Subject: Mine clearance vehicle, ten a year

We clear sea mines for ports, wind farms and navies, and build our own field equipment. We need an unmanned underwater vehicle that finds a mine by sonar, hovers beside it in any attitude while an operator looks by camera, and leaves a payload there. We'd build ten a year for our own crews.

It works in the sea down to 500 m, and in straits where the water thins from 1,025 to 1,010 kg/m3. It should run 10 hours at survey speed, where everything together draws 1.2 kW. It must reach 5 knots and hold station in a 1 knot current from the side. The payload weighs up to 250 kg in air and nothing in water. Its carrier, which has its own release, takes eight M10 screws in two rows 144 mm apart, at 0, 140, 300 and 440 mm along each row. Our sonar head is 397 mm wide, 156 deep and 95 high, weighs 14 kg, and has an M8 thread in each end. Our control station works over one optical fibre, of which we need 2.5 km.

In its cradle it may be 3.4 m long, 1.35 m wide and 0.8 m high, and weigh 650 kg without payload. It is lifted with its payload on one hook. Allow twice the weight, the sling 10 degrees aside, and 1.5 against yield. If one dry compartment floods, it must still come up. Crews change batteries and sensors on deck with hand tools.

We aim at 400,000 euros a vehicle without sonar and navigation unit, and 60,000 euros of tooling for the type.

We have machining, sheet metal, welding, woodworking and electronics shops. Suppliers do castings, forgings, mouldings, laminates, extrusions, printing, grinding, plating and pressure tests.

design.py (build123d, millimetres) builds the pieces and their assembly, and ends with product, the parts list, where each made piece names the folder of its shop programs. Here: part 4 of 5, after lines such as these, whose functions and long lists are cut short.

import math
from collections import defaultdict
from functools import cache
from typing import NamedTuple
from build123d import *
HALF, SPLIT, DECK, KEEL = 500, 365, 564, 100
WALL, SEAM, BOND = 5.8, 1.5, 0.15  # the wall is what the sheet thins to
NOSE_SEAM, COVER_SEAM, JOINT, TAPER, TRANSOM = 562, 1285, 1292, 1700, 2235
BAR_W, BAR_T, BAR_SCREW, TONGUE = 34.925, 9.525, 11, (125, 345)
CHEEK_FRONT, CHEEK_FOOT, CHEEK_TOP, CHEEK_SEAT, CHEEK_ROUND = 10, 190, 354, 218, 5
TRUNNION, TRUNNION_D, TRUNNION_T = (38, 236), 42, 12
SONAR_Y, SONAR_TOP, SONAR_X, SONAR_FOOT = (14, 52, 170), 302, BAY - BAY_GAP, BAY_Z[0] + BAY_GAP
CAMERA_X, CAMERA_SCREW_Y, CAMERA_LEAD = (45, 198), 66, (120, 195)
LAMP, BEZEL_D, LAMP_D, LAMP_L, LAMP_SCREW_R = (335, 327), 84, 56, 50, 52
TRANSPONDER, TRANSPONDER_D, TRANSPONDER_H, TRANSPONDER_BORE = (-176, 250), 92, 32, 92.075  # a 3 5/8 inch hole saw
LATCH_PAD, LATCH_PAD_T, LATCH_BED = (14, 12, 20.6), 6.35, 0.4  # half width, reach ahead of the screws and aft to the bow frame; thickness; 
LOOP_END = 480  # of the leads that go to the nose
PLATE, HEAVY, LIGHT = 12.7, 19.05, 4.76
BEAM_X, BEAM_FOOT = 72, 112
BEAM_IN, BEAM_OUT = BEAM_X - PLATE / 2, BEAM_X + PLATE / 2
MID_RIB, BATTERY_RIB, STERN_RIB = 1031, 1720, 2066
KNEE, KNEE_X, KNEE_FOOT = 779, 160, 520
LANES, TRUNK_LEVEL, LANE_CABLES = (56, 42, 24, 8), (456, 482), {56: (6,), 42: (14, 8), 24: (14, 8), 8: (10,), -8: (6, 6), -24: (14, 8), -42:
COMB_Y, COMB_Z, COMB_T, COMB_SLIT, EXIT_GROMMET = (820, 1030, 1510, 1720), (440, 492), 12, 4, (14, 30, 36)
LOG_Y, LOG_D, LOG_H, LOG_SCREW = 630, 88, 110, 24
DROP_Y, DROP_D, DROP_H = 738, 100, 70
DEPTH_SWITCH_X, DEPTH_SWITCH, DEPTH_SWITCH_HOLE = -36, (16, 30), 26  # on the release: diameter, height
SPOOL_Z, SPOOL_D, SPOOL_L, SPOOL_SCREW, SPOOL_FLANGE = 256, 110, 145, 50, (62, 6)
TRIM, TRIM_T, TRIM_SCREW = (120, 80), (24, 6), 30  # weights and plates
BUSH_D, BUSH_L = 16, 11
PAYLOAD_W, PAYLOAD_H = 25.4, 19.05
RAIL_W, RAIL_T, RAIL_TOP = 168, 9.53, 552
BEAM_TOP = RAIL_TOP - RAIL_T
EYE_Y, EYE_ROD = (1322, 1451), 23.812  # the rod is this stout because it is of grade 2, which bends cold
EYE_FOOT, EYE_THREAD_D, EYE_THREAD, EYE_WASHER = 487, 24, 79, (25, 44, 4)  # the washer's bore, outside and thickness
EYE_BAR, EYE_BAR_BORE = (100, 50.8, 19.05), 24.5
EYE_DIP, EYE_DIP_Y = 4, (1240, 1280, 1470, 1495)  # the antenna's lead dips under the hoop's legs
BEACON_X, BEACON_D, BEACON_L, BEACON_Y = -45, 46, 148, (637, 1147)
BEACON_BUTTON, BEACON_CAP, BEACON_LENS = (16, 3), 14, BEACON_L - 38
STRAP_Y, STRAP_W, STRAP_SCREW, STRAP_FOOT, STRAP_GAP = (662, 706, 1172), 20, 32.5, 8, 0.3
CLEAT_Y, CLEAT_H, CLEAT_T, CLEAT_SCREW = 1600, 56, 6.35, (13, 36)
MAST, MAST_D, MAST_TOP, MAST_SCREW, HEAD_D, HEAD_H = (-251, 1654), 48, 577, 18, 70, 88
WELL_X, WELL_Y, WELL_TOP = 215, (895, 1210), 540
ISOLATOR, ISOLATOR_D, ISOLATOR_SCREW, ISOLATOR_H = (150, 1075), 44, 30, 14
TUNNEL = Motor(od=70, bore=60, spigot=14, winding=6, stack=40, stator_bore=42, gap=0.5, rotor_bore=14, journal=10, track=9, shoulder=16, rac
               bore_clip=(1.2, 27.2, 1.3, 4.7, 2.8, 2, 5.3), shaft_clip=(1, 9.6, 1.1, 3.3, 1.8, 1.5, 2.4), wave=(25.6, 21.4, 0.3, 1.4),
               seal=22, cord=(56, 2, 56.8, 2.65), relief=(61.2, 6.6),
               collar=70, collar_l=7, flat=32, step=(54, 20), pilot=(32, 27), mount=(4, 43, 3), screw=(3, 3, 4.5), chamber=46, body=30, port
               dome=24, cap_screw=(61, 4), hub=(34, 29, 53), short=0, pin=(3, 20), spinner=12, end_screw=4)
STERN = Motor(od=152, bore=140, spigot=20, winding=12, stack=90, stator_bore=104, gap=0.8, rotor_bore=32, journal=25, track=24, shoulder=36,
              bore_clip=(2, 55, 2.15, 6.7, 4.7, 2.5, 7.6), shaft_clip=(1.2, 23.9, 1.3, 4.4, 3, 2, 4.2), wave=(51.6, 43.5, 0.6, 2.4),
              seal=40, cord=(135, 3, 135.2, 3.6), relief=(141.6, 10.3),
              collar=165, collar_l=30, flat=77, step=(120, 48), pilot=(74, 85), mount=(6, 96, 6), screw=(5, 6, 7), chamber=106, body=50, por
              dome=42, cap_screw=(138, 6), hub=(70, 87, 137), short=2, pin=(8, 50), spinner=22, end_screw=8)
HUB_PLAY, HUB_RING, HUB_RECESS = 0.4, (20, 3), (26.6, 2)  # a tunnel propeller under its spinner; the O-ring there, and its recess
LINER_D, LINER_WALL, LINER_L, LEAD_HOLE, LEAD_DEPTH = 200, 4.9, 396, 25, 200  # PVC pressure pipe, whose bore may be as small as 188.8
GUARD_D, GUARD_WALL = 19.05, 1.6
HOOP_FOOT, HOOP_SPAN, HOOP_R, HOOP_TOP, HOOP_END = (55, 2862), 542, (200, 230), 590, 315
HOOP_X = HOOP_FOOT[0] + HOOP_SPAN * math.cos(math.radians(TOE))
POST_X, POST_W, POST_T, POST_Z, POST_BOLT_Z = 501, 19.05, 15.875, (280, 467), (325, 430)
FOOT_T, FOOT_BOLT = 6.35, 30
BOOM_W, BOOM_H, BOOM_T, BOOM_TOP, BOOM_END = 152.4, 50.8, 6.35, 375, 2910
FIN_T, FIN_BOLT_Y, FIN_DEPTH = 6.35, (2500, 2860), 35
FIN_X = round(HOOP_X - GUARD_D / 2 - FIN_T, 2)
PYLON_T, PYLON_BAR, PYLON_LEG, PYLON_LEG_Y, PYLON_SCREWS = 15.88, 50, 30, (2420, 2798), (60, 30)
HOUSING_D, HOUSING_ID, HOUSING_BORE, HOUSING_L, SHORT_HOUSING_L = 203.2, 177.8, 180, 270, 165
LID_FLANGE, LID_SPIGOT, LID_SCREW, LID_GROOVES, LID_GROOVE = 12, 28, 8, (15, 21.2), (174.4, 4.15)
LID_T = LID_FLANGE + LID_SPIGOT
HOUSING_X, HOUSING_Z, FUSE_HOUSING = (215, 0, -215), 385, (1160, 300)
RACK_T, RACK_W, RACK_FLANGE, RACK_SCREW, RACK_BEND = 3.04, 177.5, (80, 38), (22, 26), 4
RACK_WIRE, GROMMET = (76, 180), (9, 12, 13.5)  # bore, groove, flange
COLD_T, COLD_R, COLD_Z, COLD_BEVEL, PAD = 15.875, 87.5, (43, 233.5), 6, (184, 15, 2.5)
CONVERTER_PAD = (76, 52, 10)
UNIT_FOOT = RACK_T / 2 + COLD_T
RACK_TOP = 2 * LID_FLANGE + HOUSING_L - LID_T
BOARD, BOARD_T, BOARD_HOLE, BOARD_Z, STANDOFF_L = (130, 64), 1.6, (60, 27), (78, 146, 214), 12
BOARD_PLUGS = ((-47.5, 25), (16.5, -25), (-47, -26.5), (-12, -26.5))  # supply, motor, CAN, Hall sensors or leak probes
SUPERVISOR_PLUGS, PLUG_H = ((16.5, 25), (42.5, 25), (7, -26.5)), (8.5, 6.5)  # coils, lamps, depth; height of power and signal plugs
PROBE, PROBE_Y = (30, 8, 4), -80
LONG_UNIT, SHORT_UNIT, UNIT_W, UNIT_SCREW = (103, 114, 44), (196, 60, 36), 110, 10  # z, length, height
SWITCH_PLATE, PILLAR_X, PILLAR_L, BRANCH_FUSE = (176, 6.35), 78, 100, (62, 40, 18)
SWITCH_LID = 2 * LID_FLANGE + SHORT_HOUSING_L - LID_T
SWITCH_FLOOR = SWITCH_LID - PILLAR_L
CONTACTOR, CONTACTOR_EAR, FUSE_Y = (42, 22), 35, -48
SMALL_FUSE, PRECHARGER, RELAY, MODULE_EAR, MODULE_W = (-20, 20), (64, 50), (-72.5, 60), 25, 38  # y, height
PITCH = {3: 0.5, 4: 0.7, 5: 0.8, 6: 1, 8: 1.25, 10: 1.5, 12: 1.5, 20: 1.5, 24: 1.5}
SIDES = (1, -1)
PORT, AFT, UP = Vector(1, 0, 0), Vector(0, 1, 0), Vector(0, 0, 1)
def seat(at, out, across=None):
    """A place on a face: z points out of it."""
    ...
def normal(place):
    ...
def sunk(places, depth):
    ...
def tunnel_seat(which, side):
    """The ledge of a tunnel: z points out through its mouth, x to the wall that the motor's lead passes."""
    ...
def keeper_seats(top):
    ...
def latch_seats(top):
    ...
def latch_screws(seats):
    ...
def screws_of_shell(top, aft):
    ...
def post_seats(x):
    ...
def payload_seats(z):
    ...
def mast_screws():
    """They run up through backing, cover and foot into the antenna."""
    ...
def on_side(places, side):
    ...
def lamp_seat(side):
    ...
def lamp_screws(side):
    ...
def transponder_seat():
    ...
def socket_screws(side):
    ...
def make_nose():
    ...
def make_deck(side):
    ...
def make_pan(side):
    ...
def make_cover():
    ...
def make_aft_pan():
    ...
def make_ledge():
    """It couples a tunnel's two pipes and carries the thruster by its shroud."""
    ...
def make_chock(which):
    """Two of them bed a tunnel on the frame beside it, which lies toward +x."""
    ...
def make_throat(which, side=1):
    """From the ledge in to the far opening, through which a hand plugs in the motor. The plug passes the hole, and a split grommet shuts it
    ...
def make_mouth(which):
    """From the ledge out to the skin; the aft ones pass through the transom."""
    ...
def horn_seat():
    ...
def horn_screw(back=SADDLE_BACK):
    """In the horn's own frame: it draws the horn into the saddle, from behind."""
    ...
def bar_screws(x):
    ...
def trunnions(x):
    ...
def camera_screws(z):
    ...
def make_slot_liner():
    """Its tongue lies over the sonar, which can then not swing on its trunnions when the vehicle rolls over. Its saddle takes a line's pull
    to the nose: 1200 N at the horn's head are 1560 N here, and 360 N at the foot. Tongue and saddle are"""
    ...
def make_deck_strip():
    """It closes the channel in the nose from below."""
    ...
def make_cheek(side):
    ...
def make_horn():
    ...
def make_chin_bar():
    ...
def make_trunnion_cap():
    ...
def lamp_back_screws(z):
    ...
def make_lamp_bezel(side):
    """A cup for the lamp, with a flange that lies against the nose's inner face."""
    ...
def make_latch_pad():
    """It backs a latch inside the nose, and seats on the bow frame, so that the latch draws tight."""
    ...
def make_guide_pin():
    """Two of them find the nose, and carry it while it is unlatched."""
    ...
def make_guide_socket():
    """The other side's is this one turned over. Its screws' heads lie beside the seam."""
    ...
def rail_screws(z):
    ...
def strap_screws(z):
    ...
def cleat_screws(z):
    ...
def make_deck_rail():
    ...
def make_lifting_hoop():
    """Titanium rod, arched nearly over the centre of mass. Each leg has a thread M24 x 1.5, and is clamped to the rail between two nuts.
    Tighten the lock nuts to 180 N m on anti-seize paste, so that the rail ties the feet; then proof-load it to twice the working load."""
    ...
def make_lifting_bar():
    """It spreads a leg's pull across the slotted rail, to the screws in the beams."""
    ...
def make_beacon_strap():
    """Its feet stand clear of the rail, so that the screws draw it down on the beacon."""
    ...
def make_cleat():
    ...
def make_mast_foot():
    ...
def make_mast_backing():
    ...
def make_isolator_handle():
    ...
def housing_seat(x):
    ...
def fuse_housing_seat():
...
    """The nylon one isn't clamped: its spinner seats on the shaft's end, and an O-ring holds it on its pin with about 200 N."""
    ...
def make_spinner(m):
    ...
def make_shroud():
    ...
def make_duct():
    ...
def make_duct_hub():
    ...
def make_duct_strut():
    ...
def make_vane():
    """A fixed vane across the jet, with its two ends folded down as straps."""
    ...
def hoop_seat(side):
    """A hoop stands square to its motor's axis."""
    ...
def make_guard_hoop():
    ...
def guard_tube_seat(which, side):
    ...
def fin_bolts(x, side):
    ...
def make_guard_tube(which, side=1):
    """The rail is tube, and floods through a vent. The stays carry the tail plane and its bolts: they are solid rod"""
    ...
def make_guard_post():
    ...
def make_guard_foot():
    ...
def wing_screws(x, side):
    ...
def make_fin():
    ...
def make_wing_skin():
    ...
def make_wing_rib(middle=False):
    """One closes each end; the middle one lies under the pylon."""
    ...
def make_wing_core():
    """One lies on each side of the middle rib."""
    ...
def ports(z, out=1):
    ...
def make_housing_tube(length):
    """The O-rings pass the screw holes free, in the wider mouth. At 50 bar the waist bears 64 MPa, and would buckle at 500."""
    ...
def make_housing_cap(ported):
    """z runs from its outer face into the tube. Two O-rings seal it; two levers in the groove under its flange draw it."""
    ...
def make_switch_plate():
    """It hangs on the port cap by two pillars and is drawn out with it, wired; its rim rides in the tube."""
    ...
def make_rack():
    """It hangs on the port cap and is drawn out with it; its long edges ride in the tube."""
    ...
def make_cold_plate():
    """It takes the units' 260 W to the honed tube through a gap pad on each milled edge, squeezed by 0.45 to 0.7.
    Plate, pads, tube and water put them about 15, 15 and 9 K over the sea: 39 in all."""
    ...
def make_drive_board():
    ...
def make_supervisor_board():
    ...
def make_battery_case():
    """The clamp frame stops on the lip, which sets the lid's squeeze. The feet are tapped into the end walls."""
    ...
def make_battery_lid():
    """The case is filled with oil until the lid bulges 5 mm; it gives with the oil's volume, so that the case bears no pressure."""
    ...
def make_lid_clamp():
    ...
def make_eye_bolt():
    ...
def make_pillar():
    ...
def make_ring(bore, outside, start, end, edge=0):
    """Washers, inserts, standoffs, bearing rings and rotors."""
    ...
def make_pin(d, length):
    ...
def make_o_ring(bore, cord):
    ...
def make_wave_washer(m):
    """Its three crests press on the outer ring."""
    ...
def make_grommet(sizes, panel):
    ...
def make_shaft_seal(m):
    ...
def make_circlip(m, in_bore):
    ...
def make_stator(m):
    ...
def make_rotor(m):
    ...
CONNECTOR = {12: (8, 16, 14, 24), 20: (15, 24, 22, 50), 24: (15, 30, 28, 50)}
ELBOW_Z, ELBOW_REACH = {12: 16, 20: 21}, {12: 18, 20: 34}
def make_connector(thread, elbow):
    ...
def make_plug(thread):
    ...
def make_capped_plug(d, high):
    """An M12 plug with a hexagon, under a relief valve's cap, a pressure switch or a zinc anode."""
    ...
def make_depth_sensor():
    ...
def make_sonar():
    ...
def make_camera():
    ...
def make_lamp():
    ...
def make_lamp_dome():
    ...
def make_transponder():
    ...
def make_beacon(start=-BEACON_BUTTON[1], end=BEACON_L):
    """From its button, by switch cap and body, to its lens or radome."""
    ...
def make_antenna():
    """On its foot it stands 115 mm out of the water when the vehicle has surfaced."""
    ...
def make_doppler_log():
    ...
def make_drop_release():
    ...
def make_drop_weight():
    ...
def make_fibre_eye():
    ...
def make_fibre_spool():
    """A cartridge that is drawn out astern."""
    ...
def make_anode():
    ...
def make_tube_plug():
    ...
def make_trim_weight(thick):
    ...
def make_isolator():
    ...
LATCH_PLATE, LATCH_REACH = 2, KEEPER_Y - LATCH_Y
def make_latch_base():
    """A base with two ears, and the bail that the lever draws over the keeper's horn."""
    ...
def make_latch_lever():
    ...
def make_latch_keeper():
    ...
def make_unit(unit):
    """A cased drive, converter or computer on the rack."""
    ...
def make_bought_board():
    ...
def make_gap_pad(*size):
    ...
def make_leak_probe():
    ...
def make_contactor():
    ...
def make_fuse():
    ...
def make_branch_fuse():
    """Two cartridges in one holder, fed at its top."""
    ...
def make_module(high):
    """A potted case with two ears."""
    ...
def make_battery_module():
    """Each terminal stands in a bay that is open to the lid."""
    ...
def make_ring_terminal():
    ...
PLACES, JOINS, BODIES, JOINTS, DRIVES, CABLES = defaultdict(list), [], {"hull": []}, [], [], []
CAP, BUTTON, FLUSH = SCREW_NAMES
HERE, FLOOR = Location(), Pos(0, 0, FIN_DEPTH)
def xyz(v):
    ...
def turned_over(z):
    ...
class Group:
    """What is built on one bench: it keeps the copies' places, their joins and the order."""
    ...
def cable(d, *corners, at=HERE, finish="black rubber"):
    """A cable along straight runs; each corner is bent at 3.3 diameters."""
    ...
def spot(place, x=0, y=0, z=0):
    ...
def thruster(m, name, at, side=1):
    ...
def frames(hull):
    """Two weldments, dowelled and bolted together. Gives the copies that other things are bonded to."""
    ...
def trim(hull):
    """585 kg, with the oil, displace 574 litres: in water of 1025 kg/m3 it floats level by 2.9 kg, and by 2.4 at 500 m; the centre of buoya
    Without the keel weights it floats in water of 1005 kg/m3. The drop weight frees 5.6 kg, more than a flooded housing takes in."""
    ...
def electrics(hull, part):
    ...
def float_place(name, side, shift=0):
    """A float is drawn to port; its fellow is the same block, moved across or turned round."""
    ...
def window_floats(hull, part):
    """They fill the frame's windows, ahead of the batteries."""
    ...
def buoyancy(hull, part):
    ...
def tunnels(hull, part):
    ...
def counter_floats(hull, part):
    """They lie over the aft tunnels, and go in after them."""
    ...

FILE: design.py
def deck(hull):
    rail = Group("deck rail")
    plate = rail.put("Deck rail")
    hoop = Group("lifting hoop")
    hoop.put("Lifting hoop")
    hoop.step([hoop.copy("Thin nut M24", Pos(0, y, RAIL_TOP)) for y in EYE_Y], -UP, 80)
    rail.mount(hoop, UP, 70)
    rail.step([rail.copy("Lifting bar", Pos(0, y, BEAM_TOP)) for y in EYE_Y], -UP, 60)
    rail.fit("Washer M24", [seat((0, y, BEAM_TOP - EYE_BAR[2]), -UP) for y in EYE_Y], 40)
    rail.fit("Lock nut M24", [seat((0, y, BEAM_TOP - EYE_BAR[2] - EYE_WASHER[2]), -UP, PORT) for y in EYE_Y], 35)
    for side in SIDES:
        rail.put("Rail float", float_place("rail", side), -UP, 20, glue=plate)
    hull.mount(rail, UP, 80)
    hull.screw(FLUSH, 8, 25, rail_screws(RAIL_TOP), locked=True)
    strobe, radio = (seat((BEACON_X, y, RAIL_TOP + BEACON_D / 2), AFT) for y in BEACON_Y)
    unit = [hull.copy(piece, strobe) for piece in ("Strobe beacon", "Strobe switch cap", "Strobe lens")]
    hull.step(unit, UP, 30)
    beacons = [unit[0], hull.put("Radio beacon", radio, UP, 30)]
    for y in STRAP_Y:
        hull.put("Beacon strap", Pos(BEACON_X, y, RAIL_TOP), UP, 60, clamp=beacons[y > BEACON_Y[1]])
    hull.screw(CAP, 4, 16, strap_screws(RAIL_TOP + STRAP_FOOT), locked=True)
    hull.put("Tether cleat", Pos(0, CLEAT_Y, RAIL_TOP), UP, 30)
    hull.screw(CAP, 6, 16, cleat_screws(RAIL_TOP + CLEAT_T), locked=True)


def nose():
    bench = Group("nose")
    shell = bench.put("Nose fairing")
    for at in sunk(latch_seats(True) + latch_seats(False), WALL + LATCH_BED):
        bench.put("Latch pad", at, -normal(at), 15, glue=shell)
    liner = bench.put("Slot liner", HERE, AFT, 580, glue=shell)
    bench.put("Deck strip", HERE, (0, 1, -0.5), 330, glue=shell)
    bench.fit("Transponder", [transponder_seat()], 40, glue=shell)
    for side, hand in zip(SIDES, ("Port", "Starboard")):
        socket = Group(f"{hand.lower()} socket", HERE if side > 0 else turned_over(SPLIT))
        socket.fit("Insert M4", sunk(socket_screws(1), WALL + 0.3), 10, press=socket.put("Guide socket"))
        bench.mount(socket, PORT * -side, 40)
        bench.screw(FLUSH, 4, 12, socket_screws(side))
        at = lamp_seat(side)
        lamp = Group(f"{hand.lower()} lamp", at)
        bezel = lamp.put(f"{hand} lamp bezel")
        lamp.fit("Insert M4", sunk([at.inverse() * screw for screw in lamp_screws(side)], WALL + 0.3), 10, press=bezel)
        lamp.step([lamp.copy("Lamp"), lamp.copy("Lamp dome")], UP, 60)
        lamp.screw(CAP, 4, 16, lamp_back_screws(-LAMP_L - 6), locked=True)
        bench.mount(lamp, -normal(at), 200)
        bench.screw(FLUSH, 4, 12, lamp_screws(side))
        bench.put(f"{hand} cheek", HERE, (0.3 * side, -0.6, -0.7), 150, glue=shell)
    bench.put("Forehead float", HERE, AFT, 520, glue=liner)
    bench.put("Sonar head", HERE, -AFT, 180)
    bench.step([bench.copy("Shim M8", at) for at in trunnions(SONAR_X)], -AFT, 60)
    bench.fit("Trunnion cap", trunnions(CHEEK_SEAT), 20)
    bench.screw(BUTTON, 8, 40, trunnions(CHEEK_SEAT + TRUNNION_T - 4), locked=True)
    bench.put("Camera", HERE, -UP, 60)
    bench.screw(CAP, 6, 25, camera_screws(SONAR_FOOT - 14))
    horn = Group("horn", horn_seat())
    horn.put("Chin bar")
    horn.put("Tether horn", HERE, UP, 20)
    horn.screw(FLUSH, 8, 25, [seat((0, 0, -BAR_T), -UP)], locked=True)
    bench.mount(horn, -AFT, 70)
    for at in bar_screws(SONAR_X)[::2] + bar_screws(SONAR_X)[1::2]:
        bench.put("Shim M5", at, -AFT, 60)
    bench.screw(CAP, 5, 25, bar_screws(CHEEK_SEAT - 2), locked=True)
    bench.fit("Large washer M8", [horn_seat() * horn_screw()], 120)
    bench.screw(CAP, 8, 55, sunk([horn_seat() * horn_screw()], -2), locked=True)
    return bench


def shells(hull):
    for piece in ("Port pan", "Starboard pan", "Aft pan"):
        hull.put(piece, HERE, -UP, 300)
    hull.screw(FLUSH, 6, 20, screws_of_shell(False, False) + screws_of_shell(False, True))
    for piece in ("Port deck", "Starboard deck"):
        hull.put(piece, HERE, UP, 280)
    cover = Group("cover")
    lid = cover.put("Cover")
    for side in SIDES:  # these floats lift off with the cover, and leave the batteries free
        cover.put("Deck float", float_place("deck", side), -UP, 50, glue=lid)
    cover.put("Aft deck float", HERE, -UP, 50, glue=lid)
    cover.put("Mast foot", HERE, UP, 30)
    cover.put("Satellite antenna", Pos(*MAST, MAST_TOP), UP, 30)
    cover.put("Mast backing", HERE, -UP, 30)
    cover.screw(CAP, 4, 60, mast_screws())
    hull.mount(cover, UP, 280)
    hull.screw(FLUSH, 6, 20, screws_of_shell(True, False) + screws_of_shell(True, True))
    hull.mount(nose(), -AFT, 420)
    for top in (True, False):
        for base, keeper in zip(latch_seats(top), keeper_seats(top)):
            hull.step([hull.copy("Latch base", base), hull.copy("Latch lever", base), hull.copy("Latch keeper", keeper)], normal(keeper), 30)
            hull.screw(BUTTON, 4, 16, sunk(latch_screws([base, keeper]), -LATCH_PLATE))
    hull.fit("Spacer bush", payload_seats(BEAM_FOOT), 20)
    for side in SIDES:
        hull.put("Payload rail", Pos((side - 1) * BEAM_X, 0, 0), -UP, 30)
    hull.screw(FLUSH, 8, 45, payload_seats(BEAM_FOOT - BUSH_L - PAYLOAD_H), locked=True)


def tail(hull):
    hull.fit("Spacer bush", post_seats(POST_X - BUSH_L), 20)
    wing = Group("tail plane")
    skin = wing.put("Tail plane skin")
    wing.put("Tail plane middle rib", HERE, PORT, FIN_X + PLATE, glue=skin)
    for side in SIDES:
        wing.put("Tail plane core", Pos(side * (FIN_X - PLATE / 2) / 2, 0, 0), PORT * side, FIN_X, glue=skin)
    for side, hand in zip(SIDES, ("Port", "Starboard")):
        hull.mount(thruster(STERN, f"{hand.lower()} stern", stern_seat(side), side), UP, 120)
        hull.fit("Washer M10", arm_bolts(side), 10)
        hull.screw(CAP, 10, 35, sunk(arm_bolts(side), -2), locked=True)
        guard, mirrored = Group(f"{hand.lower()} guard"), lambda x: Pos((side - 1) * x, 0, 0)
        foot = guard.put("Guard foot", mirrored(HOOP_FOOT[0]))
        hoop = guard.put("Guard hoop", hoop_seat(side), UP, 30, weld=foot)
        rail = guard.put("Guard rail", guard_tube_seat("rail", side), -AFT, 30, weld=hoop)
        post = guard.put("Guard post", mirrored(POST_X + POST_W / 2), -AFT, 30, weld=rail)
        stay = guard.put(f"{hand} fore stay", guard_tube_seat("fore", side), AFT, 30, weld=post)
        guard.put(f"{hand} fin stay", guard_tube_seat("fin", side), PORT * side, 30, weld=[stay, hoop])
        guard.put("Tube plug", hoop_seat(side) * Pos(HOOP_SPAN, 0, HOOP_END), -UP, 20, press=hoop)
        hull.mount(guard, PORT * side, 100)
        hull.screw(CAP, 8, 45, on_side(post_seats(POST_X + POST_W), side), locked=True)
        hull.screw(CAP, 6, 25, on_side(foot_bolts(BOOM_TOP + FOOT_T), side))
        hull.fit("Lock nut M6", on_side(foot_bolts(BOOM_TOP - BOOM_T, -1), side), 20)
        wing.put("Tail plane rib", mirrored(FIN_X - PLATE / 2), PORT * side, 30, glue=skin)
    for side in SIDES:
        wing.put("Fin", Pos((side - 1) * (FIN_X + FIN_T / 2), 0, 0), PORT * side, 30)
        wing.screw(BUTTON, 6, 16, wing_screws(FIN_X + FIN_T, side), locked=True)
    hull.mount(wing, -UP, 300)
    for at, length in zip(pylon_screws(), PYLON_SCREWS):
        hull.screw(BUTTON, 6, length, [at], locked=True)
    for side in SIDES:
        hull.screw(BUTTON, 6, 35, fin_bolts(HOOP_X + GUARD_D / 2, side))
        hull.fit("Lock nut M6", [at * Rot(180, 0, 0) for at in fin_bolts(FIN_X, side)], 20)


def port_wire(k, length=HOUSING_L, side=1, shift=0):
    """Where a wire leaves the back of a lid's connector, and where it is clear of the lid."""
    (x, y, _), top = ports(0)[k].position, length + 2 * LID_FLANGE
    return (side * x + shift, y, top - CONNECTOR[20][0]), (side * x + shift, y, top - LID_T - 4)


def rack_wires(x):
    """Units lie on the rack's upper side, boards below it. Each lead to a board has a keyed plug, and its twisted cores are drawn as one"""
    at, side, (hole, level), wall = housing_seat(x), -1 if x < 0 else 1, RACK_WIRE, UNIT_W / 2
    wire = lambda d, colour, *corners: cable(d, *corners, at=at, finish=f"{colour} plastic")
    port = lambda k, shift=0: port_wire(k, side=side, shift=shift)
    onto = lambda k, shift, z, face: (port(k, shift)[0], (*port(k, shift)[0][:2], z + 12), (port(k, shift)[0][0], face, z))
    into = lambda k, shift: [(Vector(port(k, shift)[0]) - AFT * 3), (Vector(*port(k, shift)[0][:2], LONG_UNIT[0] + LONG_UNIT[1] / 2) - AFT * 3)]
    board, tall, short = RACK_T / 2 - STANDOFF_L - BOARD_T, UNIT_FOOT + LONG_UNIT[2], UNIT_FOOT + SHORT_UNIT[2]
    supply, motor, signal, sense, coils, lamps, depth = (lambda z, a=a, b=b: (a, z + b) for a, b in BOARD_PLUGS + SUPERVISOR_PLUGS)
    down = lambda y, plug, face=board - PLUG_H[0]: [(plug[0], y, plug[1]), (plug[0], face, plug[1])]
    low, gap, back, over = board - PLUG_H[1], RACK_TOP - PROBE[2], port(0)[0][2], UNIT_FOOT + 12
    past = lambda across, y, to: [(across, y, gap), (across, to, gap), (across, to, back)]  # between the rack and the lid, into a port
    through = lambda k, dz, y=-29: [(k * hole, over, level + dz), (k * hole, y, level + dz)]
    if x:
        for colour, way in (("red", -1), ("black", 1)):
            wire(4, colour, *onto(2, 6.5 * way, SHORT_UNIT[0], short))
            wire(4, colour, *into(2, 2 * way))
        for colour, d, shift in (("red", 4, -6), ("yellow", 4, -2), ("blue", 4, 2), ("grey", 3, 6)):  # three phases and the Hall sensors
            wire(d, colour, *into(1, shift))
        for k, z, y, dz in zip((5, 4, 7), BOARD_Z, (-60, -47, -37), (-3, 0, 3)):
            wire(4, "blue", *port(k), *[(0.7 * port(k)[0][0], y, 228)] * (k != 5), *down(y, motor(z)))
            wire(2.5, "grey", *port(k, 4), *[(0.7 * port(k)[0][0], y + 4, 228)] * (k != 5), *down(y + 4, sense(z), low))
            wire(2.5, "red", (-wall, over, level + dz), *through(-1, dz), *down(-29, supply(z)))
        link = port(3)[0][0]
        wire(3, "grey", *port(3), (1.15 * link, over + 9, 228), (1.15 * link, over + 9, 130), (math.copysign(wall, link), over + 9, 130))
        wire(2, "grey", (wall, over, 150), (hole, over, 150), *through(1, -2), *down(-29, signal(BOARD_Z[2]), low))
        for z, after, shift in zip(BOARD_Z, BOARD_Z[1:], (-3, 3)):
            wire(2, "grey", *down(-26, (signal(z)[0] + shift, signal(z)[1]), low)[::-1], *down(-26, (signal(after)[0] + shift, signal(after)[1]), low))
        for colour, dy in (("red", -2), ("black", 2)):
            (a, y, _), (b, _, _) = port(3, 4)[0], port(0)[0]
            wire(2.5, colour, (a, y + dy, back), (a, y + dy, 238), (b, y + dy, 238), (b, y + dy, back))
        wire(2, "grey", (0, PROBE_Y, gap), (0, PROBE_Y, 236), *past(-side * 54, -40, 28))
        wire(2, "grey", port(6)[0], (*port(6)[0][:2], 222), *through(1, 2, -24)[::-1], (64, 52, 214), (58, 48, 238), (*port(3, -4)[0][:2], 244), port(3, -4)[0])
    else:
        lid, (power, network, guard) = board + BOARD_T - 22, BOARD_Z
        for k, way, z, colour in ((1, 1, power, "red"), (2, -1, network, "yellow")):
            wire(3, colour, port(k)[0], (*port(k)[0][:2], 222), (way * 62, 59, 205), *through(way, -3, -22), (way * 68, -22, z), (way * 50, -22, z))
        for k, lane in ((4, -40), (5, -20), (6, 20), (7, 40)):
            wire(3, "grey", *port(k), (lane, -55, 222), *down(-55, (lane, network), lid))
            wire(2, "red", *port(k, math.copysign(4, lane)), (0.9 * lane, -63, 222), *down(-63, (0.9 * lane, power), lid))
        for k, way in ((0, 1), (3, -1)):
            wire(3, "grey", *port(k), (way * 70, 25, 232), (way * 70, 25, 208), (way * wall, 25, 208))
        wire(2.5, "red", *down(-44, (0, power), lid)[::-1], *down(-44, (0, network - 12), lid))
        wire(2.5, "red", *down(-44, (-47, power), lid)[::-1], *down(-44, supply(guard)))
        wire(2.5, "red", *down(-44, (45, power), lid)[::-1], (hole - 6, -44, level + 1), *through(1, 1, -20)[::-1], (wall, over, level + 1))
        wire(2.5, "red", *down(-38, coils(guard))[::-1], (47, -38, gap), (47, 48, gap), (28, 57, gap), (28, 57, back))
        for way in SIDES:
            wire(2, "red", *down(-32, (lamps(guard)[0] + 2.5 * way, lamps(guard)[1]))[::-1], *past(way * 56.5, -32, 22))
        wire(2, "grey", *down(-30, depth(guard), low)[::-1], *past(53.5, -30, 28))
        # two probes share each leak input: the starboard housing's and this one's; the port housing's and the switchgear's, which comes with the modules' CAN
        probes = lambda pin, y: down(y, (sense(guard)[0] + 2 * pin, sense(guard)[1]), low)[::-1]
        from_supply = lambda across, y, end: [(across, y, gap), (across, across + 2, gap), (*end, gap), (*end, back)]
        wire(2, "grey", *probes(1, -30), *past(-53.5, -30, 28))
        wire(2, "grey", *probes(-1, -35), *past(63.5, -35, 28))
        wire(2, "grey", *probes(-1, -42), *from_supply(50, -42, (30, 62)))
        wire(2, "grey", *down(-47, (signal(guard)[0] + 2, signal(guard)[1]), low)[::-1], *from_supply(44, -47, (22, 53)))
        wire(2, "grey", (0, PROBE_Y, gap), (0, PROBE_Y, sense(guard)[1]), *probes(1, -60)[::-1])
        wire(2, "grey", (-wall, over, level + 2), *through(-1, 2), *down(-29, signal(guard), low))
        wire(3, "grey", *down(tall + 12, (0, LONG_UNIT[0]), tall)[::-1], *down(tall + 12, (0, SHORT_UNIT[0]), short))


def switch_wires():
    """Ports: 7 and 0 battery plus and minus, 1 and 2 the drive housings, 3 the deck plug, 4 the control housing, 5 the drop weight's release."""
    wire = lambda d, colour, *corners: cable(d, *corners, at=fuse_housing_seat(), finish=f"{colour} plastic")
    port = lambda k, shift=0: port_wire(k, SHORT_HOUSING_L, shift=shift)
    under = lambda k, shift, z: [(*port(k, shift)[0][:2], z), port(k, shift)[0]]
    (x, y), stud, fuse, coil, lid = CONTACTOR, SWITCH_FLOOR + 65, SWITCH_FLOOR + 24, SWITCH_FLOOR + 26, SWITCH_LID
    live, load, (small, low), (pre, high), (_, wide, deep) = x + 13, x - 13, SMALL_FUSE, PRECHARGER, BRANCH_FUSE
    wire(6, "red", *port(7), (54, FUSE_Y, stud - 5), (54, FUSE_Y, fuse), (28, FUSE_Y, fuse))
    wire(6, "red", (-28, FUSE_Y, fuse), (-live, FUSE_Y, fuse), (-live, FUSE_Y, stud), (-live, y - 4, stud))
    wire(6, "black", *port(0), (live, y, stud + 1))
    wire(6, "red", (-load, y, stud + 1), (-8, y, lid - deep))
    for k in (1, 2):
        wire(4, "red", (port(k, -3)[0][0], RACK_SCREW[1] + wide / 2, lid - 10), *under(k, -3, lid - 10))
        wire(4, "black", (load, y + 4, stud - 2), *under(k, 3, stud - 2))
    for way, colour in ((-1, "red"), (1, "black")):
        wire(2, colour, *under(3, 2 * way + 4, lid - 9 + 2 * way)[::-1], *under(4, 2 * way + 4, lid - 9 + 2 * way))
        wire(2, "orange", (8 * way, pre, SWITCH_FLOOR + high), (8 * way, pre, stud + 10), (-x + 13 * way, y + 4, stud))
    # ahead of the contactors: through the small fuse and both poles of the relay to the control housing and the charging poles
    ear, pole, (relay, tall) = MODULE_EAR + 6, SWITCH_FLOOR + low - 6, RELAY
    onto = lambda across, dy, z: [(across, relay + dy, z), (across, relay + dy, SWITCH_FLOOR + tall)]
    wire(2, "red", (4 - live, y - 2, stud - 4), (-ear, small, stud - 4), (-ear, small, pole), (-MODULE_W / 2, small, pole))
    wire(2, "red", (MODULE_W / 2, small, pole), (ear, small, pole), (ear, small, stud + 10), *onto(14, 5, stud + 10))
    wire(2, "black", (live, y - 4, stud - 3), (live - 10, 0, stud - 3), (live - 20, 0, stud + 14), *onto(6, 5, stud + 14))
    for colour, across, shift, z in (("red", -6, 4, stud + 17), ("black", -14, 7.5, stud + 11)):
        wire(2, colour, *onto(across, 5, z)[::-1], *under(4, shift, z))
    # the deck plug's loop closes the relay, and the plus contactor's coil line holds it
    wire(2, "grey", *onto(-14, -3, stud + 4)[::-1], (-44, -12, stud + 4), *under(3, -5, stud + 10))
    wire(2, "grey", (27 - x, y, coil + 3), (-6, y, coil + 3), (-6, -5, coil + 3), (-6, -30, coil + 16), (-6, relay + 10, coil + 16))
    # the supervisor closes the minus contactor and wakes the precharger, which closes the plus one when the bus is up
    wire(2, "grey", *under(4, -3, stud + 6)[::-1], (0, 0, stud + 6), (0, 0, coil + 6), (0, y, coil + 6), (x - 27, y, coil + 6))
    for way in SIDES:
        wire(2, "grey", (way * (x - 27), y, coil), (way * 4, y, coil), (way * 4, pre - 10, coil))
    # the coil line to the release; the leak probe; the modules' CAN to the control housing and to the deck socket
    wire(2, "grey", *under(5, 0, lid - 14)[::-1], *under(4, -6, lid - 14))
    wire(2, "grey", (0, PROBE_Y, lid - PROBE[2]), (0, PROBE_Y, lid - 20), (-50, -58, lid - 20), *under(4, -0.5, lid - 20))
    for k, to, (a, b) in ((7, 4, (40, -42)), (0, 3, (40, -2))):
        wire(2, "grey", *under(k, -5, lid - 7)[::-1], (a, b, lid - 5), (-a, b, lid - 5), *under(to, 8, lid - 7))

def harness(battery_ends):
    """Every lead is moulded to its plugs, and each hole on its way passes one. They run from the housings' lids, back over the housings and aft between the beams."""
    top, high = 2 * LID_FLANGE + HOUSING_L, CONNECTOR[20][3]
    plug = lambda x, k: spot(housing_seat(x) * ports(top)[k if x >= 0 else 3 - k], z=high)
    switch = lambda k: spot(fuse_housing_seat() * ports(2 * LID_FLANGE + SHORT_HOUSING_L)[k], z=high)
    (edge, outer, middle, inner), (low, upper) = LANES, TRUNK_LEVEL
    from_switch = lambda k, x: [(x, switch(k).Y, switch(k).Z), switch(k)]

    def to_trunk(start, loop, crest, lane):
        return [start, (start.X, loop, start.Z), (crest[0], loop, crest[1]), (lane[0], 440, lane[1]), (lane[0], 600, lane[1])]

    def service_loop(start, ahead, x, z):
        """Under the housings: the nose is drawn off and set down before its plugs are pulled."""
        return [start, (start.X, ahead, start.Z), (x[0], 186, z), (x[0], LOOP_END, z), (x[1], LOOP_END, z)]

    for side, x in zip(SIDES, HOUSING_X[::2]):
        motor = stern_seat(side)
        cable(14, *to_trunk(plug(x, 1), 160, (side * 125, 503), (side * 50, 502)), (side * outer, 780, low), (side * outer, 2310, low),
              spot(motor, side * (STERN.flat + high + 60), 0, STERN.port_z), spot(motor, side * (STERN.flat + high), 0, STERN.port_z))
        feed = switch(2 if side > 0 else 1)
        cable(14, *to_trunk(plug(x, 2), 145, (side * 80, 506), (side * 32, 502)), (side * middle, 780, low), (side * middle, 1048, low), (side * middle, feed.Y, 441),
              (BEAM_OUT, feed.Y, 441), (130, feed.Y, low), (220, feed.Y, low), (220, feed.Y, feed.Z), feed)
        for which, k, loop, crest, lane in (("bow", 7, 178, 160, 52), ("side", 4, 178, 110, outer), ("aft", 5, 180, 135, middle)):
            at, r = tunnel_seat(which, side), TUNNEL.flat + ELBOW_Z[12]
            ledge = [spot(at, r, 0, -LEAD_DEPTH), spot(at, r, 0, TUNNEL.port_z - TUNNEL.step[1] - ELBOW_REACH[12])]
            wall = spot(at, {"bow": 127, "side": 240, "aft": 122}[which], 0, -LEAD_DEPTH)
            way = [(side * lane, wall.Y, upper), *[(wall.X, wall.Y, upper)] * (which == "aft")]
            cable(8, *to_trunk(plug(x, k), loop, (side * crest, 505), (side * lane, 522)), *[(side * lane, 760, upper)] * (which != "bow"), *way, wall, *ledge)
        link = plug(0, 0 if side > 0 else 3)
        cable(8, plug(x, 3), plug(x, 3) - AFT * 40, link - AFT * 40, link)
        lamp = lamp_seat(side)
        cable(6, *service_loop(plug(x, 0), 160, (side * 240, side * 295), 262), (side * 295, 205, 262), spot(lamp, z=-LAMP_L - 40), spot(lamp, z=-LAMP_L))
    cable(10, *to_trunk(plug(0, 1), 170, (10, 520), (10, 502)), (inner, 780, low), (inner, 1046, low), (inner, 1112, 431), (226, 1112, 431), *from_switch(4, 226))
    spool = Vector(0, TRANSOM - SPOOL_L, SPOOL_Z)
    turns = [(-45, -45), (45, -45), (45, 45), (-45, 45), (-45, -45), (45, -45), (45, 45), (0, 45)]  # 0.6 m of slack: the spool comes out astern, and is unplugged there
    loop = [spool + Vector(a, 2.2 * k - 36, b) for k, (a, b) in enumerate(turns)]
    cable(6, *to_trunk(plug(0, 2), 180, (-14, 505), (-14, 502)), (-inner, 780, low), (-inner, loop[0].Y, low), *loop, (0, loop[-1].Y, SPOOL_Z), spool)
    spare = [(a, LOG_Y + b, c) for a, b, c in ((0, 0, 275), (57, 0, 275), (57, 54, 270), (-57, 54, 255), (-57, 0, 250), (0, 0, 246))]  # 0.2 m of slack: the log comes out below, and is unplugged there
    cable(8, *to_trunk(plug(0, 6), 182, (6, 530), (6, 522))[:-1], (-2, LOG_Y, 522), *spare, (0, LOG_Y, KEEL + LOG_H - LIGHT))
    cable(6, *from_switch(5, 196)[::-1], (196, 1058, 250), (110, 1058, 400), (110, 1098, low), (edge, 1098, low), (edge, 700, low), (edge, 700, 270), (0, DROP_Y, 270), (0, DROP_Y, KEEL + LOG_H))
    cable(3, *[(x, DROP_Y, KEEL + LOG_H + z) for x, z in ((DEPTH_SWITCH_X, DEPTH_SWITCH[1]), (DEPTH_SWITCH_X, 45), (-10, 45), (-10, 0))])
    slack = [(-inner, 1660, 492), (-120, 1660, 492), (-170, 1692, 492), (-335, 1676, 492), (-335, 1630, 492), (-180, 1618, 492), (-180, 1660, 500)]  # the cover lifts, and is unplugged
    dip = [(-inner, y, upper - drop) for y, drop in zip(EYE_DIP_Y, (0, EYE_DIP, EYE_DIP, 0))]
    cable(6, *to_trunk(plug(0, 5), 186, (-8, 530), (-8, 522)), (-inner, 760, upper), *dip, (-inner, 1560, upper), *slack, (*MAST, 500), (*MAST, MAST_TOP))
    cable(8, *service_loop(plug(0, 4), 184, (-60, 0), 255), (0, SONAR_Y[2], 255))
    x, z = CAMERA_LEAD
    cable(6, *service_loop(plug(0, 7), 186, (60, x), 255), (x, 300, 255), (x, 200, z + 2), (x, SONAR_Y[0] + 70, z))
    puck = lambda reach: spot(transponder_seat(), 0, -TRANSPONDER_D / 2 - reach, 8 - TRANSPONDER_H)
    coil = [(a, 130 - 14 * k - 3.5 * i, b) for k in range(2) for i, (a, b) in enumerate(((-240, 330), (-110, 330), (-110, 450), (-240, 450)))]
    cable(5, plug(HOUSING_X[2], 6), (-240, 192, 325), (-255, 140, 330), *coil[1:], (-240, 104, 380), (-176, 100, 380), (-176, 120, 485), puck(30), puck(0))
    # The string. Plus lies aft on the port cases and ahead on the starboard ones; from port 0 each link joins a plus to the next case's minus: 4 x 51.8 V at port 7
    for side in SIDES:
        cable(14, battery_ends[side, False][1], battery_ends[side, True][0], finish="orange rubber")
    cable(14, battery_ends[1, True][1], battery_ends[-1, True][1], finish="orange rubber")
    z = battery_ends[1, False][0].Z
    cable(14, battery_ends[1, False][0], (190, 1320, z), (220, switch(0).Y, z), *from_switch(0, 220), finish="orange rubber")
    cable(14, battery_ends[-1, False][0], (-190, 1320, z), (-190, 1203, z - 2), (224, 1203, z - 2), (224, 1203, 335), *from_switch(7, 224), finish="orange rubber")
    cable(8, (*ISOLATOR, WELL_TOP - 45), (*ISOLATOR, 420), (202, switch(3).Y, 385), *from_switch(3, 202))


def build():
    hull = Group("hull")
    part = frames(hull)
    trim(hull)
    window_floats(hull, part)
    battery_ends = electrics(hull, part)
    buoyancy(hull, part)
    tunnels(hull, part)
    counter_floats(hull, part)
    deck(hull)
    shells(hull)
    tail(hull)
    harness(battery_ends)
    for x in HOUSING_X:
        rack_wires(x)
    switch_wires()
    return hull.steps


YELLOW = "#f2cf0e"
SHELL, LINER, YELLOW_NYLON = ("ASA", YELLOW + " plastic"), ("PVC", YELLOW + " paint"), ("PA12", YELLOW + " paint")
BLACK_NYLON, ACETAL, FOAM = ("PA12", "black plastic"), ("acetal (POM)", "black plastic"), ("foam", "#e0b060 plastic")
FRAME, BRIGHT_ALLOY, GREY_ALLOY, BLACK_ALLOY = (("aluminium 6061-T6", look) for look in ("#70757c paint", "anodised aluminium", "#585c64 anodised", "#202226 anodised"))
DARK_SHEET, CAST_BLADE, STAINLESS = ("aluminium 5052-H32", "#363c44 paint"), ("aluminium A356", "#e4e6e2 paint"), ("stainless steel 316", "stainless steel")
DARK_FOAM, CHROMED, TITANIUM = (FOAM[0], DARK_SHEET[1]), (STAINLESS[0], "chrome"), ("titanium grade 2", "titanium")
TUNNEL_MOTOR = "frameless brushless motor 60 x 40, 48 V 0.4 kW, 1.9 N m, Hall sensors"
STERN_MOTOR = "frameless brushless motor 140 x 90, 200 V 5 kW, 34 N m, Hall sensors"
DROP_NAME = "emergency drop weight 6 kg on a holding magnet with release coil, own cell, timer and arming input, 24 V, 500 m"
STROBE_NAME = "xenon recovery strobe with its own cells, 500 m"
ELBOW_NAME = "wet-mate bulkhead connector M20 with moulded elbow plug, one pole, 600 V 100 A, and 4 signal poles"
LAMP_NAME, LATCH_NAME = "underwater LED lamp with dome, 24 V 30 W, 500 m", "toggle latch 140 x 28 with keeper, stainless steel, 1600 N"


def made(folder, stuff):
    return {"folder": folder, "material": stuff[0], "finish": stuff[1]}


def bought(name, material, finish, grams, **more):
    return {"bought": name, "material": material, "finish": finish, "grams": grams, **more}


def a4(name):
    return {"bought": name, "material": STAINLESS[0], "finish": STAINLESS[1]}


def fits(datums, *features):
    return {"general": "ISO 2768-mK", "datums": [xyz(at) for at in datums], "features": [{"at": xyz(at), "size": size, "ra": 0.8} for at, size in features]}


def placed(*faces):
    return [{"at": xyz(at), "place": 0.1} for at in faces]


def male(d, length):
    return [{"male": True, "d": d, "pitch": PITCH[d], "from": [0, 0, 0], "to": [0, 0, -length]}]


def connector(thread, poles, grams, finish="black rubber"):
    return bought(f"wet-mate bulkhead connector M{thread} with moulded plug, {poles}", STAINLESS[0], finish, grams, threads=male(thread, CONNECTOR[thread][0]))


def female(d, depth, seats):
    return [{"male": False, "d": d, "pitch": PITCH[d], "from": xyz(spot(at)), "to": xyz(spot(at, z=-depth))} for at in seats]


if __name__ == "__main__":
    order = build()
    assembly = Compound(children=[
        *[at * make_nose() for at in PLACES["Nose fairing"]],  # Nose fairing
        *[at * make_deck(1) for at in PLACES["Port deck"]],  # Port deck
        *[at * make_deck(-1) for at in PLACES["Starboard deck"]],  # Starboard deck
        *[at * make_pan(1) for at in PLACES["Port pan"]],  # Port pan
        *[at * make_pan(-1) for at in PLACES["Starboard pan"]],  # Starboard pan
        *[at * make_cover() for at in PLACES["Cover"]],  # Cover
        *[at * make_aft_pan() for at in PLACES["Aft pan"]],  # Aft pan
        *[at * make_throat("bow") for at in PLACES["Bow throat"]],  # Bow throat
        *[at * make_throat("side") for at in PLACES["Side throat"]],  # Side throat
        *[at * make_throat("aft", 1) for at in PLACES["Port aft throat"]],  # Port aft throat
        *[at * make_throat("aft", -1) for at in PLACES["Starboard aft throat"]],  # Starboard aft throat
        *[at * make_mouth("bow") for at in PLACES["Bow mouth"]],  # Bow mouth
        *[at * make_mouth("side") for at in PLACES["Side mouth"]],  # Side mouth
        *[at * make_mouth("aft") for at in PLACES["Aft mouth"]],  # Aft mouth
        *[at * make_ledge() for at in PLACES["Tunnel ledge"]],  # Tunnel ledge
        *[at * make_chock("bow") for at in PLACES["Bow chock"]],  # Bow chock
        *[at * make_chock("side") for at in PLACES["Side chock"]],  # Side chock
        *[at * make_chock("aft") for at in PLACES["Aft chock"]],  # Aft chock
        *[at * make_slot_liner() for at in PLACES["Slot liner"]],  # Slot liner
        *[at * make_deck_strip() for at in PLACES["Deck strip"]],  # Deck strip
        *[at * make_cheek(1) for at in PLACES["Port cheek"]],  # Port cheek
        *[at * make_cheek(-1) for at in PLACES["Starboard cheek"]],  # Starboard cheek
        *[at * make_horn() for at in PLACES["Tether horn"]],  # Tether horn
        *[at * make_chin_bar() for at in PLACES["Chin bar"]],  # Chin bar
        *[at * make_trunnion_cap() for at in PLACES["Trunnion cap"]],  # Trunnion cap
        *[at * make_lamp_bezel(1) for at in PLACES["Port lamp bezel"]],  # Port lamp bezel
        *[at * make_lamp_bezel(-1) for at in PLACES["Starboard lamp bezel"]],  # Starboard lamp bezel
        *[at * make_latch_pad() for at in PLACES["Latch pad"]],  # Latch pad
        *[at * make_guide_pin() for at in PLACES["Guide pin"]],  # Guide pin
        *[at * make_guide_socket() for at in PLACES["Guide socket"]],  # Guide socket
        *[at * make_deck_rail() for at in PLACES["Deck rail"]],  # Deck rail
        *[at * make_lifting_hoop() for at in PLACES["Lifting hoop"]],  # Lifting hoop
        *[at * make_lifting_bar() for at in PLACES["Lifting bar"]],  # Lifting bar
        *[at * make_beacon_strap() for at in PLACES["Beacon strap"]],  # Beacon strap
        *[at * make_cleat() for at in PLACES["Tether cleat"]],  # Tether cleat
        *[at * make_mast_backing() for at in PLACES["Mast backing"]],  # Mast backing
        *[at * make_mast_foot() for at in PLACES["Mast foot"]],  # Mast foot
        *[at * make_isolator_handle() for at in PLACES["Isolation plug handle"]],  # Isolation plug handle
        *[at * make_bow_frame() for at in PLACES["Bow frame"]],  # Bow frame
        *[at * make_joint_frame() for at in PLACES["Joint frame"]],  # Joint frame
        *[at * make_joint_frame(True) for at in PLACES["Extension frame"]],  # Extension frame
        *[at * make_shell_lug() for at in PLACES["Shell lug"]],  # Shell lug
        *[at * make_fore_beam(1) for at in PLACES["Port fore beam"]],  # Port fore beam
        *[at * make_fore_beam(-1) for at in PLACES["Starboard fore beam"]],  # Starboard fore beam
        *[at * make_aft_beam() for at in PLACES["Aft beam"]],  # Aft beam
        *[at * make_rib(KNEE) for at in PLACES["Deck knee"]],  # Deck knee
        *[at * make_rib(MID_RIB) for at in PLACES["Mid rib"]],  # Mid rib
        *[at * make_rib(BATTERY_RIB) for at in PLACES["Battery rib"]],  # Battery rib
        *[at * make_rib(STERN_RIB) for at in PLACES["Stern rib"]],  # Stern rib
        *[at * make_motor_arm() for at in PLACES["Motor arm"]],  # Motor arm
        *[at * make_arm_web() for at in PLACES["Arm web"]],  # Arm web
        *[at * make_tail_boom() for at in PLACES["Tail boom"]],  # Tail boom
        *[at * make_fibre_hanger() for at in PLACES["Fibre hanger"]],  # Fibre hanger
        *[at * make_tail_pylon() for at in PLACES["Tail pylon"]],  # Tail pylon
        *[at * make_fibre_tube() for at in PLACES["Fibre tube"]],  # Fibre tube
        *[at * make_battery_tray() for at in PLACES["Battery tray"]],  # Battery tray
        *[at * make_log_bracket() for at in PLACES["Log bracket"]],  # Log bracket
        *[at * make_log_plate() for at in PLACES["Log plate"]],  # Log plate
        *[at * make_trim_bracket() for at in PLACES["Trim bracket"]],  # Trim bracket
        *[at * make_float_bar() for at in PLACES["Float bar"]],  # Float bar
        *[at * make_well_floor() for at in PLACES["Well floor"]],  # Well floor
        *[at * make_transom() for at in PLACES["Transom"]],  # Transom
        *[at * make_cable_comb() for at in PLACES["Cable comb"]],  # Cable comb
        *[at * make_payload_rail() for at in PLACES["Payload rail"]],  # Payload rail
        *[at * make_spacer_bush() for at in PLACES["Spacer bush"]],  # Spacer bush
        *[at * make_foam("deck") for at in PLACES["Deck float"]],  # Deck float
        *[at * make_foam("aft deck") for at in PLACES["Aft deck float"]],  # Aft deck float
        *[at * make_foam("arm") for at in PLACES["Arm float"]],  # Arm float
        *[at * make_foam("nose") for at in PLACES["Nose float"]],  # Nose float
        *[at * make_foam("bow") for at in PLACES["Bow float"]],  # Bow float
        *[at * make_foam("side") for at in PLACES["Side float"]],  # Side float
        *[at * make_foam("waist") for at in PLACES["Waist float"]],  # Waist float
        *[at * make_foam("flank") for at in PLACES["Flank float"]],  # Flank float
        *[at * make_foam("quarter") for at in PLACES["Quarter float"]],  # Quarter float
        *[at * make_foam("transom") for at in PLACES["Transom float"]],  # Transom float
        *[at * make_foam("counter") for at in PLACES["Counter float"]],  # Counter float
        *[at * make_foam("spine") for at in PLACES["Spine float"]],  # Spine float
        *[at * make_foam("brow") for at in PLACES["Brow float"]],  # Brow float
        *[at * make_foam("temple") for at in PLACES["Temple float"]],  # Temple float
        *[at * make_foam("belly") for at in PLACES["Belly float"]],  # Belly float
        *[at * make_foam("stern") for at in PLACES["Stern float"]],  # Stern float
        *[at * make_foam("bilge") for at in PLACES["Bilge float"]],  # Bilge float
        *[at * make_foam("starboard") for at in PLACES["Starboard float"]],  # Starboard float
        *[at * make_foam("shelf") for at in PLACES["Shelf float"]],  # Shelf float
        *[at * make_foam("boom") for at in PLACES["Boom float"]],  # Boom float
        *[at * make_foam("keel") for at in PLACES["Keel float"]],  # Keel float
        *[at * make_foam("rail") for at in PLACES["Rail float"]],  # Rail float
        *[at * make_foam("ramp") for at in PLACES["Ramp float"]],  # Ramp float
        *[at * make_foam("saddle") for at in PLACES["Saddle float"]],  # Saddle float
        *[at * make_foam("bay") for at in PLACES["Bay float"]],  # Bay float
        *[at * make_foam("chine") for at in PLACES["Chine float"]],  # Chine float
        *[at * make_foam("crown") for at in PLACES["Crown float"]],  # Crown float
        *[at * make_foam("fore keel") for at in PLACES["Fore keel float"]],  # Fore keel float
        *[at * make_foam("sump") for at in PLACES["Sump float"]],  # Sump float
        *[at * make_foam("wedge") for at in PLACES["Wedge float"]],  # Wedge float
        *[at * make_foam("web") for at in PLACES["Web float"]],  # Web float
        *[at * make_foam("aft web") for at in PLACES["Aft web float"]],  # Aft web float
        *[at * make_foam("tail") for at in PLACES["Tail float"]],  # Tail float
        *[at * make_foam("skeg") for at in PLACES["Skeg float"]],  # Skeg float
        *[at * make_foam("joint") for at in PLACES["Joint float"]],  # Joint float
        *[at * make_foam("chin") for at in PLACES["Chin float"]],  # Chin float
        *[at * make_foam("log") for at in PLACES["Log float"]],  # Log float
        *[at * make_foam("rib") for at in PLACES["Rib float"]],  # Rib float
        *[at * make_foam("forehead") for at in PLACES["Forehead float"]],  # Forehead float
        *[at * make_motor_sleeve(TUNNEL) for at in PLACES["Tunnel motor sleeve"]],  # Tunnel motor sleeve
        *[at * make_motor_cone(TUNNEL) for at in PLACES["Tunnel motor cone"]],  # Tunnel motor cone
        *[at * make_motor_support(TUNNEL) for at in PLACES["Tunnel motor support"]],  # Tunnel motor support
        *[at * make_motor_cap(TUNNEL) for at in PLACES["Tunnel motor cap"]],  # Tunnel motor cap
        *[at * make_bladder(TUNNEL) for at in PLACES["Tunnel motor bladder"]],  # Tunnel motor bladder
        *[at * make_motor_shaft(TUNNEL) for at in PLACES["Tunnel motor shaft"]],  # Tunnel motor shaft
        *[at * make_spinner(TUNNEL) for at in PLACES["Tunnel spinner"]],  # Tunnel spinner
        *[at * make_motor_sleeve(STERN) for at in PLACES["Stern motor sleeve"]],  # Stern motor sleeve
        *[at * make_motor_cone(STERN) for at in PLACES["Stern motor cone"]],  # Stern motor cone
        *[at * make_motor_support(STERN) for at in PLACES["Stern motor support"]],  # Stern motor support
        *[at * make_motor_cap(STERN) for at in PLACES["Stern motor cap"]],  # Stern motor cap
        *[at * make_bladder(STERN) for at in PLACES["Stern motor bladder"]],  # Stern motor bladder
        *[at * make_motor_shaft(STERN) for at in PLACES["Stern motor shaft"]],  # Stern motor shaft
        *[at * make_spinner(STERN) for at in PLACES["Stern spinner"]],  # Stern spinner
        *[at * make_shroud() for at in PLACES["Shroud"]],  # Shroud
        *[at * make_propeller(TUNNEL) for at in PLACES["Tunnel propeller"]],  # Tunnel propeller
        *[at * make_propeller(STERN, 1) for at in PLACES["Port propeller"]],  # Port propeller
        *[at * make_propeller(STERN, -1) for at in PLACES["Starboard propeller"]],  # Starboard propeller
        *[at * make_duct() for at in PLACES["Duct"]],  # Duct
        *[at * make_duct_hub() for at in PLACES["Duct hub"]],  # Duct hub
        *[at * make_duct_strut() for at in PLACES["Duct strut"]],  # Duct strut
        *[at * make_vane() for at in PLACES["Vane"]],  # Vane
        *[at * make_guard_hoop() for at in PLACES["Guard hoop"]],  # Guard hoop
        *[at * make_guard_tube("rail") for at in PLACES["Guard rail"]],  # Guard rail
        *[at * make_guard_tube("fore", 1) for at in PLACES["Port fore stay"]],  # Port fore stay
        *[at * make_guard_tube("fore", -1) for at in PLACES["Starboard fore stay"]],  # Starboard fore stay
        *[at * make_guard_tube("fin", 1) for at in PLACES["Port fin stay"]],  # Port fin stay
        *[at * make_guard_tube("fin", -1) for at in PLACES["Starboard fin stay"]],  # Starboard fin stay
        *[at * make_guard_post() for at in PLACES["Guard post"]],  # Guard post
        *[at * make_guard_foot() for at in PLACES["Guard foot"]],  # Guard foot
        *[at * make_fin() for at in PLACES["Fin"]],  # Fin
        *[at * make_wing_skin() for at in PLACES["Tail plane skin"]],  # Tail plane skin
        *[at * make_wing_rib() for at in PLACES["Tail plane rib"]],  # Tail plane rib
        *[at * make_wing_rib(True) for at in PLACES["Tail plane middle rib"]],  # Tail plane middle rib
        *[at * make_wing_core() for at in PLACES["Tail plane core"]],  # Tail plane core
        *[at * make_housing_tube(HOUSING_L) for at in PLACES["Housing tube"]],  # Housing tube
        *[at * make_housing_tube(SHORT_HOUSING_L) for at in PLACES["Fuse housing tube"]],  # Fuse housing tube
        *[at * make_housing_cap(True) for at in PLACES["Housing port cap"]],  # Housing port cap
        *[at * make_housing_cap(False) for at in PLACES["Housing blind cap"]],  # Housing blind cap
        *[at * make_switch_plate() for at in PLACES["Switch plate"]],  # Switch plate
        *[at * make_cold_plate() for at in PLACES["Cold plate"]],  # Cold plate
        *[at * make_rack() for at in PLACES["Rack"]],  # Rack
        *[at * make_drive_board() for at in PLACES["Tunnel drive board"]],  # Tunnel drive board
        *[at * make_supervisor_board() for at in PLACES["Supervisor board"]],  # Supervisor board
        *[at * make_battery_case() for at in PLACES["Battery case"]],  # Battery case
        *[at * make_battery_lid() for at in PLACES["Battery lid"]],  # Battery lid
        *[at * make_lid_clamp() for at in PLACES["Lid clamp"]],  # Lid clamp
        *[at * make_stator(TUNNEL) for at in PLACES["Tunnel motor stator"]],  # Tunnel motor stator
        *[at * make_rotor(TUNNEL) for at in PLACES["Tunnel motor rotor"]],  # Tunnel motor rotor
        *[at * make_ring(TUNNEL.inner_ring + 0.6, TUNNEL.race, 0, TUNNEL.wide, 0.3) for at in PLACES["Bearing 6000 outer ring"]],  # Bearing 6000 outer ring
        *[at * make_ring(TUNNEL.journal, TUNNEL.inner_ring, 0, TUNNEL.wide, 0.3) for at in PLACES["Bearing 6000 inner ring"]],  # Bearing 6000 inner ring
        *[at * make_circlip(TUNNEL, True) for at in PLACES["Tunnel bore circlip"]],  # Tunnel bore circlip
        *[at * make_circlip(TUNNEL, False) for at in PLACES["Tunnel shaft circlip"]],  # Tunnel shaft circlip
        *[at * make_wave_washer(TUNNEL) for at in PLACES["Tunnel wave washer"]],  # Tunnel wave washer
        *[at * make_shaft_seal(TUNNEL) for at in PLACES["Tunnel shaft seal"]],  # Tunnel shaft seal
        *[at * make_o_ring(*TUNNEL.cord[:2]) for at in PLACES["Tunnel motor O-ring"]],  # Tunnel motor O-ring
        *[at * make_o_ring(*HUB_RING) for at in PLACES["Hub O-ring"]],  # Hub O-ring
        *[at * make_pin(*TUNNEL.pin) for at in PLACES["Tunnel drive pin"]],  # Tunnel drive pin
        *[at * make_stator(STERN) for at in PLACES["Stern motor stator"]],  # Stern motor stator
        *[at * make_rotor(STERN) for at in PLACES["Stern motor rotor"]],  # Stern motor rotor
        *[at * make_ring(STERN.inner_ring + 0.6, STERN.race, 0, STERN.wide, 0.3) for at in PLACES["Bearing 6205 outer ring"]],  # Bearing 6205 outer ring
        *[at * make_ring(STERN.journal, STERN.inner_ring, 0, STERN.wide, 0.3) for at in PLACES["Bearing 6205 inner ring"]],  # Bearing 6205 inner ring
        *[at * make_circlip(STERN, True) for at in PLACES["Stern bore circlip"]],  # Stern bore circlip
        *[at * make_circlip(STERN, False) for at in PLACES["Stern shaft circlip"]],  # Stern shaft circlip
        *[at * make_wave_washer(STERN) for at in PLACES["Stern wave washer"]],  # Stern wave washer
        *[at * make_shaft_seal(STERN) for at in PLACES["Stern shaft seal"]],  # Stern shaft seal
        *[at * make_o_ring(*STERN.cord[:2]) for at in PLACES["Stern motor O-ring"]],  # Stern motor O-ring
        *[at * make_pin(*STERN.pin) for at in PLACES["Stern drive pin"]],  # Stern drive pin
        *[at * make_o_ring(174, 3.5) for at in PLACES["Housing O-ring"]],  # Housing O-ring
        *[at * make_connector(20, False) for at in PLACES["Connector M20"]],  # Connector M20
        *[at * make_connector(20, False) for at in PLACES["Lamp connector M20"]],  # Lamp connector M20
        *[at * make_connector(20, False) for at in PLACES["Link connector M20"]],  # Link connector M20
        *[at * make_connector(20, False) for at in PLACES["Release connector M20"]],  # Release connector M20
        *[at * make_connector(20, False) for at in PLACES["Thruster connector M20"]],  # Thruster connector M20
        *[at * make_connector(20, False) for at in PLACES["Supply connector M20"]],  # Supply connector M20
        *[at * make_connector(20, False) for at in PLACES["Deck connector M20"]],  # Deck connector M20
        *[at * make_connector(24, False) for at in PLACES["Supply connector M24"]],  # Supply connector M24
        *[at * make_connector(24, False) for at in PLACES["Feed connector M24"]],  # Feed connector M24
        *[at * make_connector(24, False) for at in PLACES["Motor connector M24"]],  # Motor connector M24
        *[at * make_connector(24, False) for at in PLACES["Fibre connector M24"]],  # Fibre connector M24
        *[at * make_connector(20, False) for at in PLACES["Battery connector M20"]],  # Battery connector M20
        *[at * make_connector(20, False) for at in PLACES["Minus battery connector M20"]],  # Minus battery connector M20
        *[at * make_connector(20, True) for at in PLACES["Elbow connector M20"]],  # Elbow connector M20
        *[at * make_connector(20, True) for at in PLACES["Minus elbow connector M20"]],  # Minus elbow connector M20
        *[at * make_connector(12, True) for at in PLACES["Elbow connector M12"]],  # Elbow connector M12
        *[at * make_plug(20) for at in PLACES["Plug M20"]],  # Plug M20
        *[at * make_plug(24) for at in PLACES["Plug M24"]],  # Plug M24
        *[at * make_capped_plug(15, 14) for at in PLACES["Relief valve M12"]],  # Relief valve M12
        *[at * make_capped_plug(16, 24) for at in PLACES["Anode plug M12"]],  # Anode plug M12
        *[at * make_depth_sensor() for at in PLACES["Depth sensor"]],  # Depth sensor
        *[at * make_capped_plug(*DEPTH_SWITCH) for at in PLACES["Depth switch"]],  # Depth switch
        *[at * make_sonar() for at in PLACES["Sonar head"]],  # Sonar head
        *[at * make_camera() for at in PLACES["Camera"]],  # Camera
        *[at * make_lamp() for at in PLACES["Lamp"]],  # Lamp
        *[at * make_lamp_dome() for at in PLACES["Lamp dome"]],  # Lamp dome
        *[at * make_antenna() for at in PLACES["Satellite antenna"]],  # Satellite antenna
        *[at * make_beacon(BEACON_CAP, BEACON_LENS) for at in PLACES["Strobe beacon"]],  # Strobe beacon
        *[at * make_beacon(end=BEACON_CAP) for at in PLACES["Strobe switch cap"]],  # Strobe switch cap
        *[at * make_beacon(BEACON_LENS) for at in PLACES["Strobe lens"]],  # Strobe lens
        *[at * make_beacon() for at in PLACES["Radio beacon"]],  # Radio beacon
        *[at * make_transponder() for at in PLACES["Transponder"]],  # Transponder
        *[at * make_doppler_log() for at in PLACES["Doppler log"]],  # Doppler log
        *[at * make_drop_release() for at in PLACES["Drop weight release"]],  # Drop weight release
        *[at * make_drop_weight() for at in PLACES["Drop weight"]],  # Drop weight
        *[at * make_fibre_spool() for at in PLACES["Fibre spool"]],  # Fibre spool
        *[at * make_fibre_eye() for at in PLACES["Fibre eye"]],  # Fibre eye
        *[at * make_trim_weight(TRIM_T[0]) for at in PLACES["Trim weight"]],  # Trim weight
        *[at * make_trim_weight(TRIM_T[1]) for at in PLACES["Trim plate"]],  # Trim plate
        *[at * make_tube_plug() for at in PLACES["Tube plug"]],  # Tube plug
        *[at * make_anode() for at in PLACES["Anode"]],  # Anode
        *[at * make_isolator() for at in PLACES["Isolation plug"]],  # Isolation plug
        *[at * make_latch_base() for at in PLACES["Latch base"]],  # Latch base
        *[at * make_latch_lever() for at in PLACES["Latch lever"]],  # Latch lever
        *[at * make_latch_keeper() for at in PLACES["Latch keeper"]],  # Latch keeper
        *[at * make_unit(LONG_UNIT) for at in PLACES["Stern drive"]],  # Stern drive
        *[at * make_unit(SHORT_UNIT) for at in PLACES["Converter 48 V"]],  # Converter 48 V
        *[at * make_unit(LONG_UNIT) for at in PLACES["Inertial navigation unit"]],  # Inertial navigation unit
        *[at * make_unit(SHORT_UNIT) for at in PLACES["Control computer"]],  # Control computer
        *[at * make_bought_board() for at in PLACES["Converter 24 V"]],  # Converter 24 V
        *[at * make_bought_board() for at in PLACES["Fibre switch"]],  # Fibre switch
        *[at * make_gap_pad(*PAD) for at in PLACES["Gap pad"]],  # Gap pad
        *[at * make_gap_pad(*CONVERTER_PAD) for at in PLACES["Converter pad"]],  # Converter pad
        *[at * make_leak_probe() for at in PLACES["Leak probe"]],  # Leak probe
        *[at * make_contactor() for at in PLACES["Contactor"]],  # Contactor
        *[at * make_module(SMALL_FUSE[1]) for at in PLACES["Control fuse"]],  # Control fuse
        *[at * make_module(PRECHARGER[1]) for at in PLACES["Precharger"]],  # Precharger
        *[at * make_module(RELAY[1]) for at in PLACES["Control relay"]],  # Control relay
        *[at * make_fuse() for at in PLACES["Main fuse"]],  # Main fuse
        *[at * make_branch_fuse() for at in PLACES["Branch fuse"]],  # Branch fuse
        *[at * make_pillar() for at in PLACES["Pillar M5"]],  # Pillar M5
        *[at * make_battery_module() for at in PLACES["Battery module"]],  # Battery module

        *[at * make_ring_terminal() for at in PLACES["Ring terminal M8"]],  # Ring terminal M8
        *[at * make_eye_bolt() for at in PLACES["Eye bolt M6"]],  # Eye bolt M6
        *[at * make_grommet(EXIT_GROMMET, PLATE) for at in PLACES["Split grommet"]],  # Split grommet
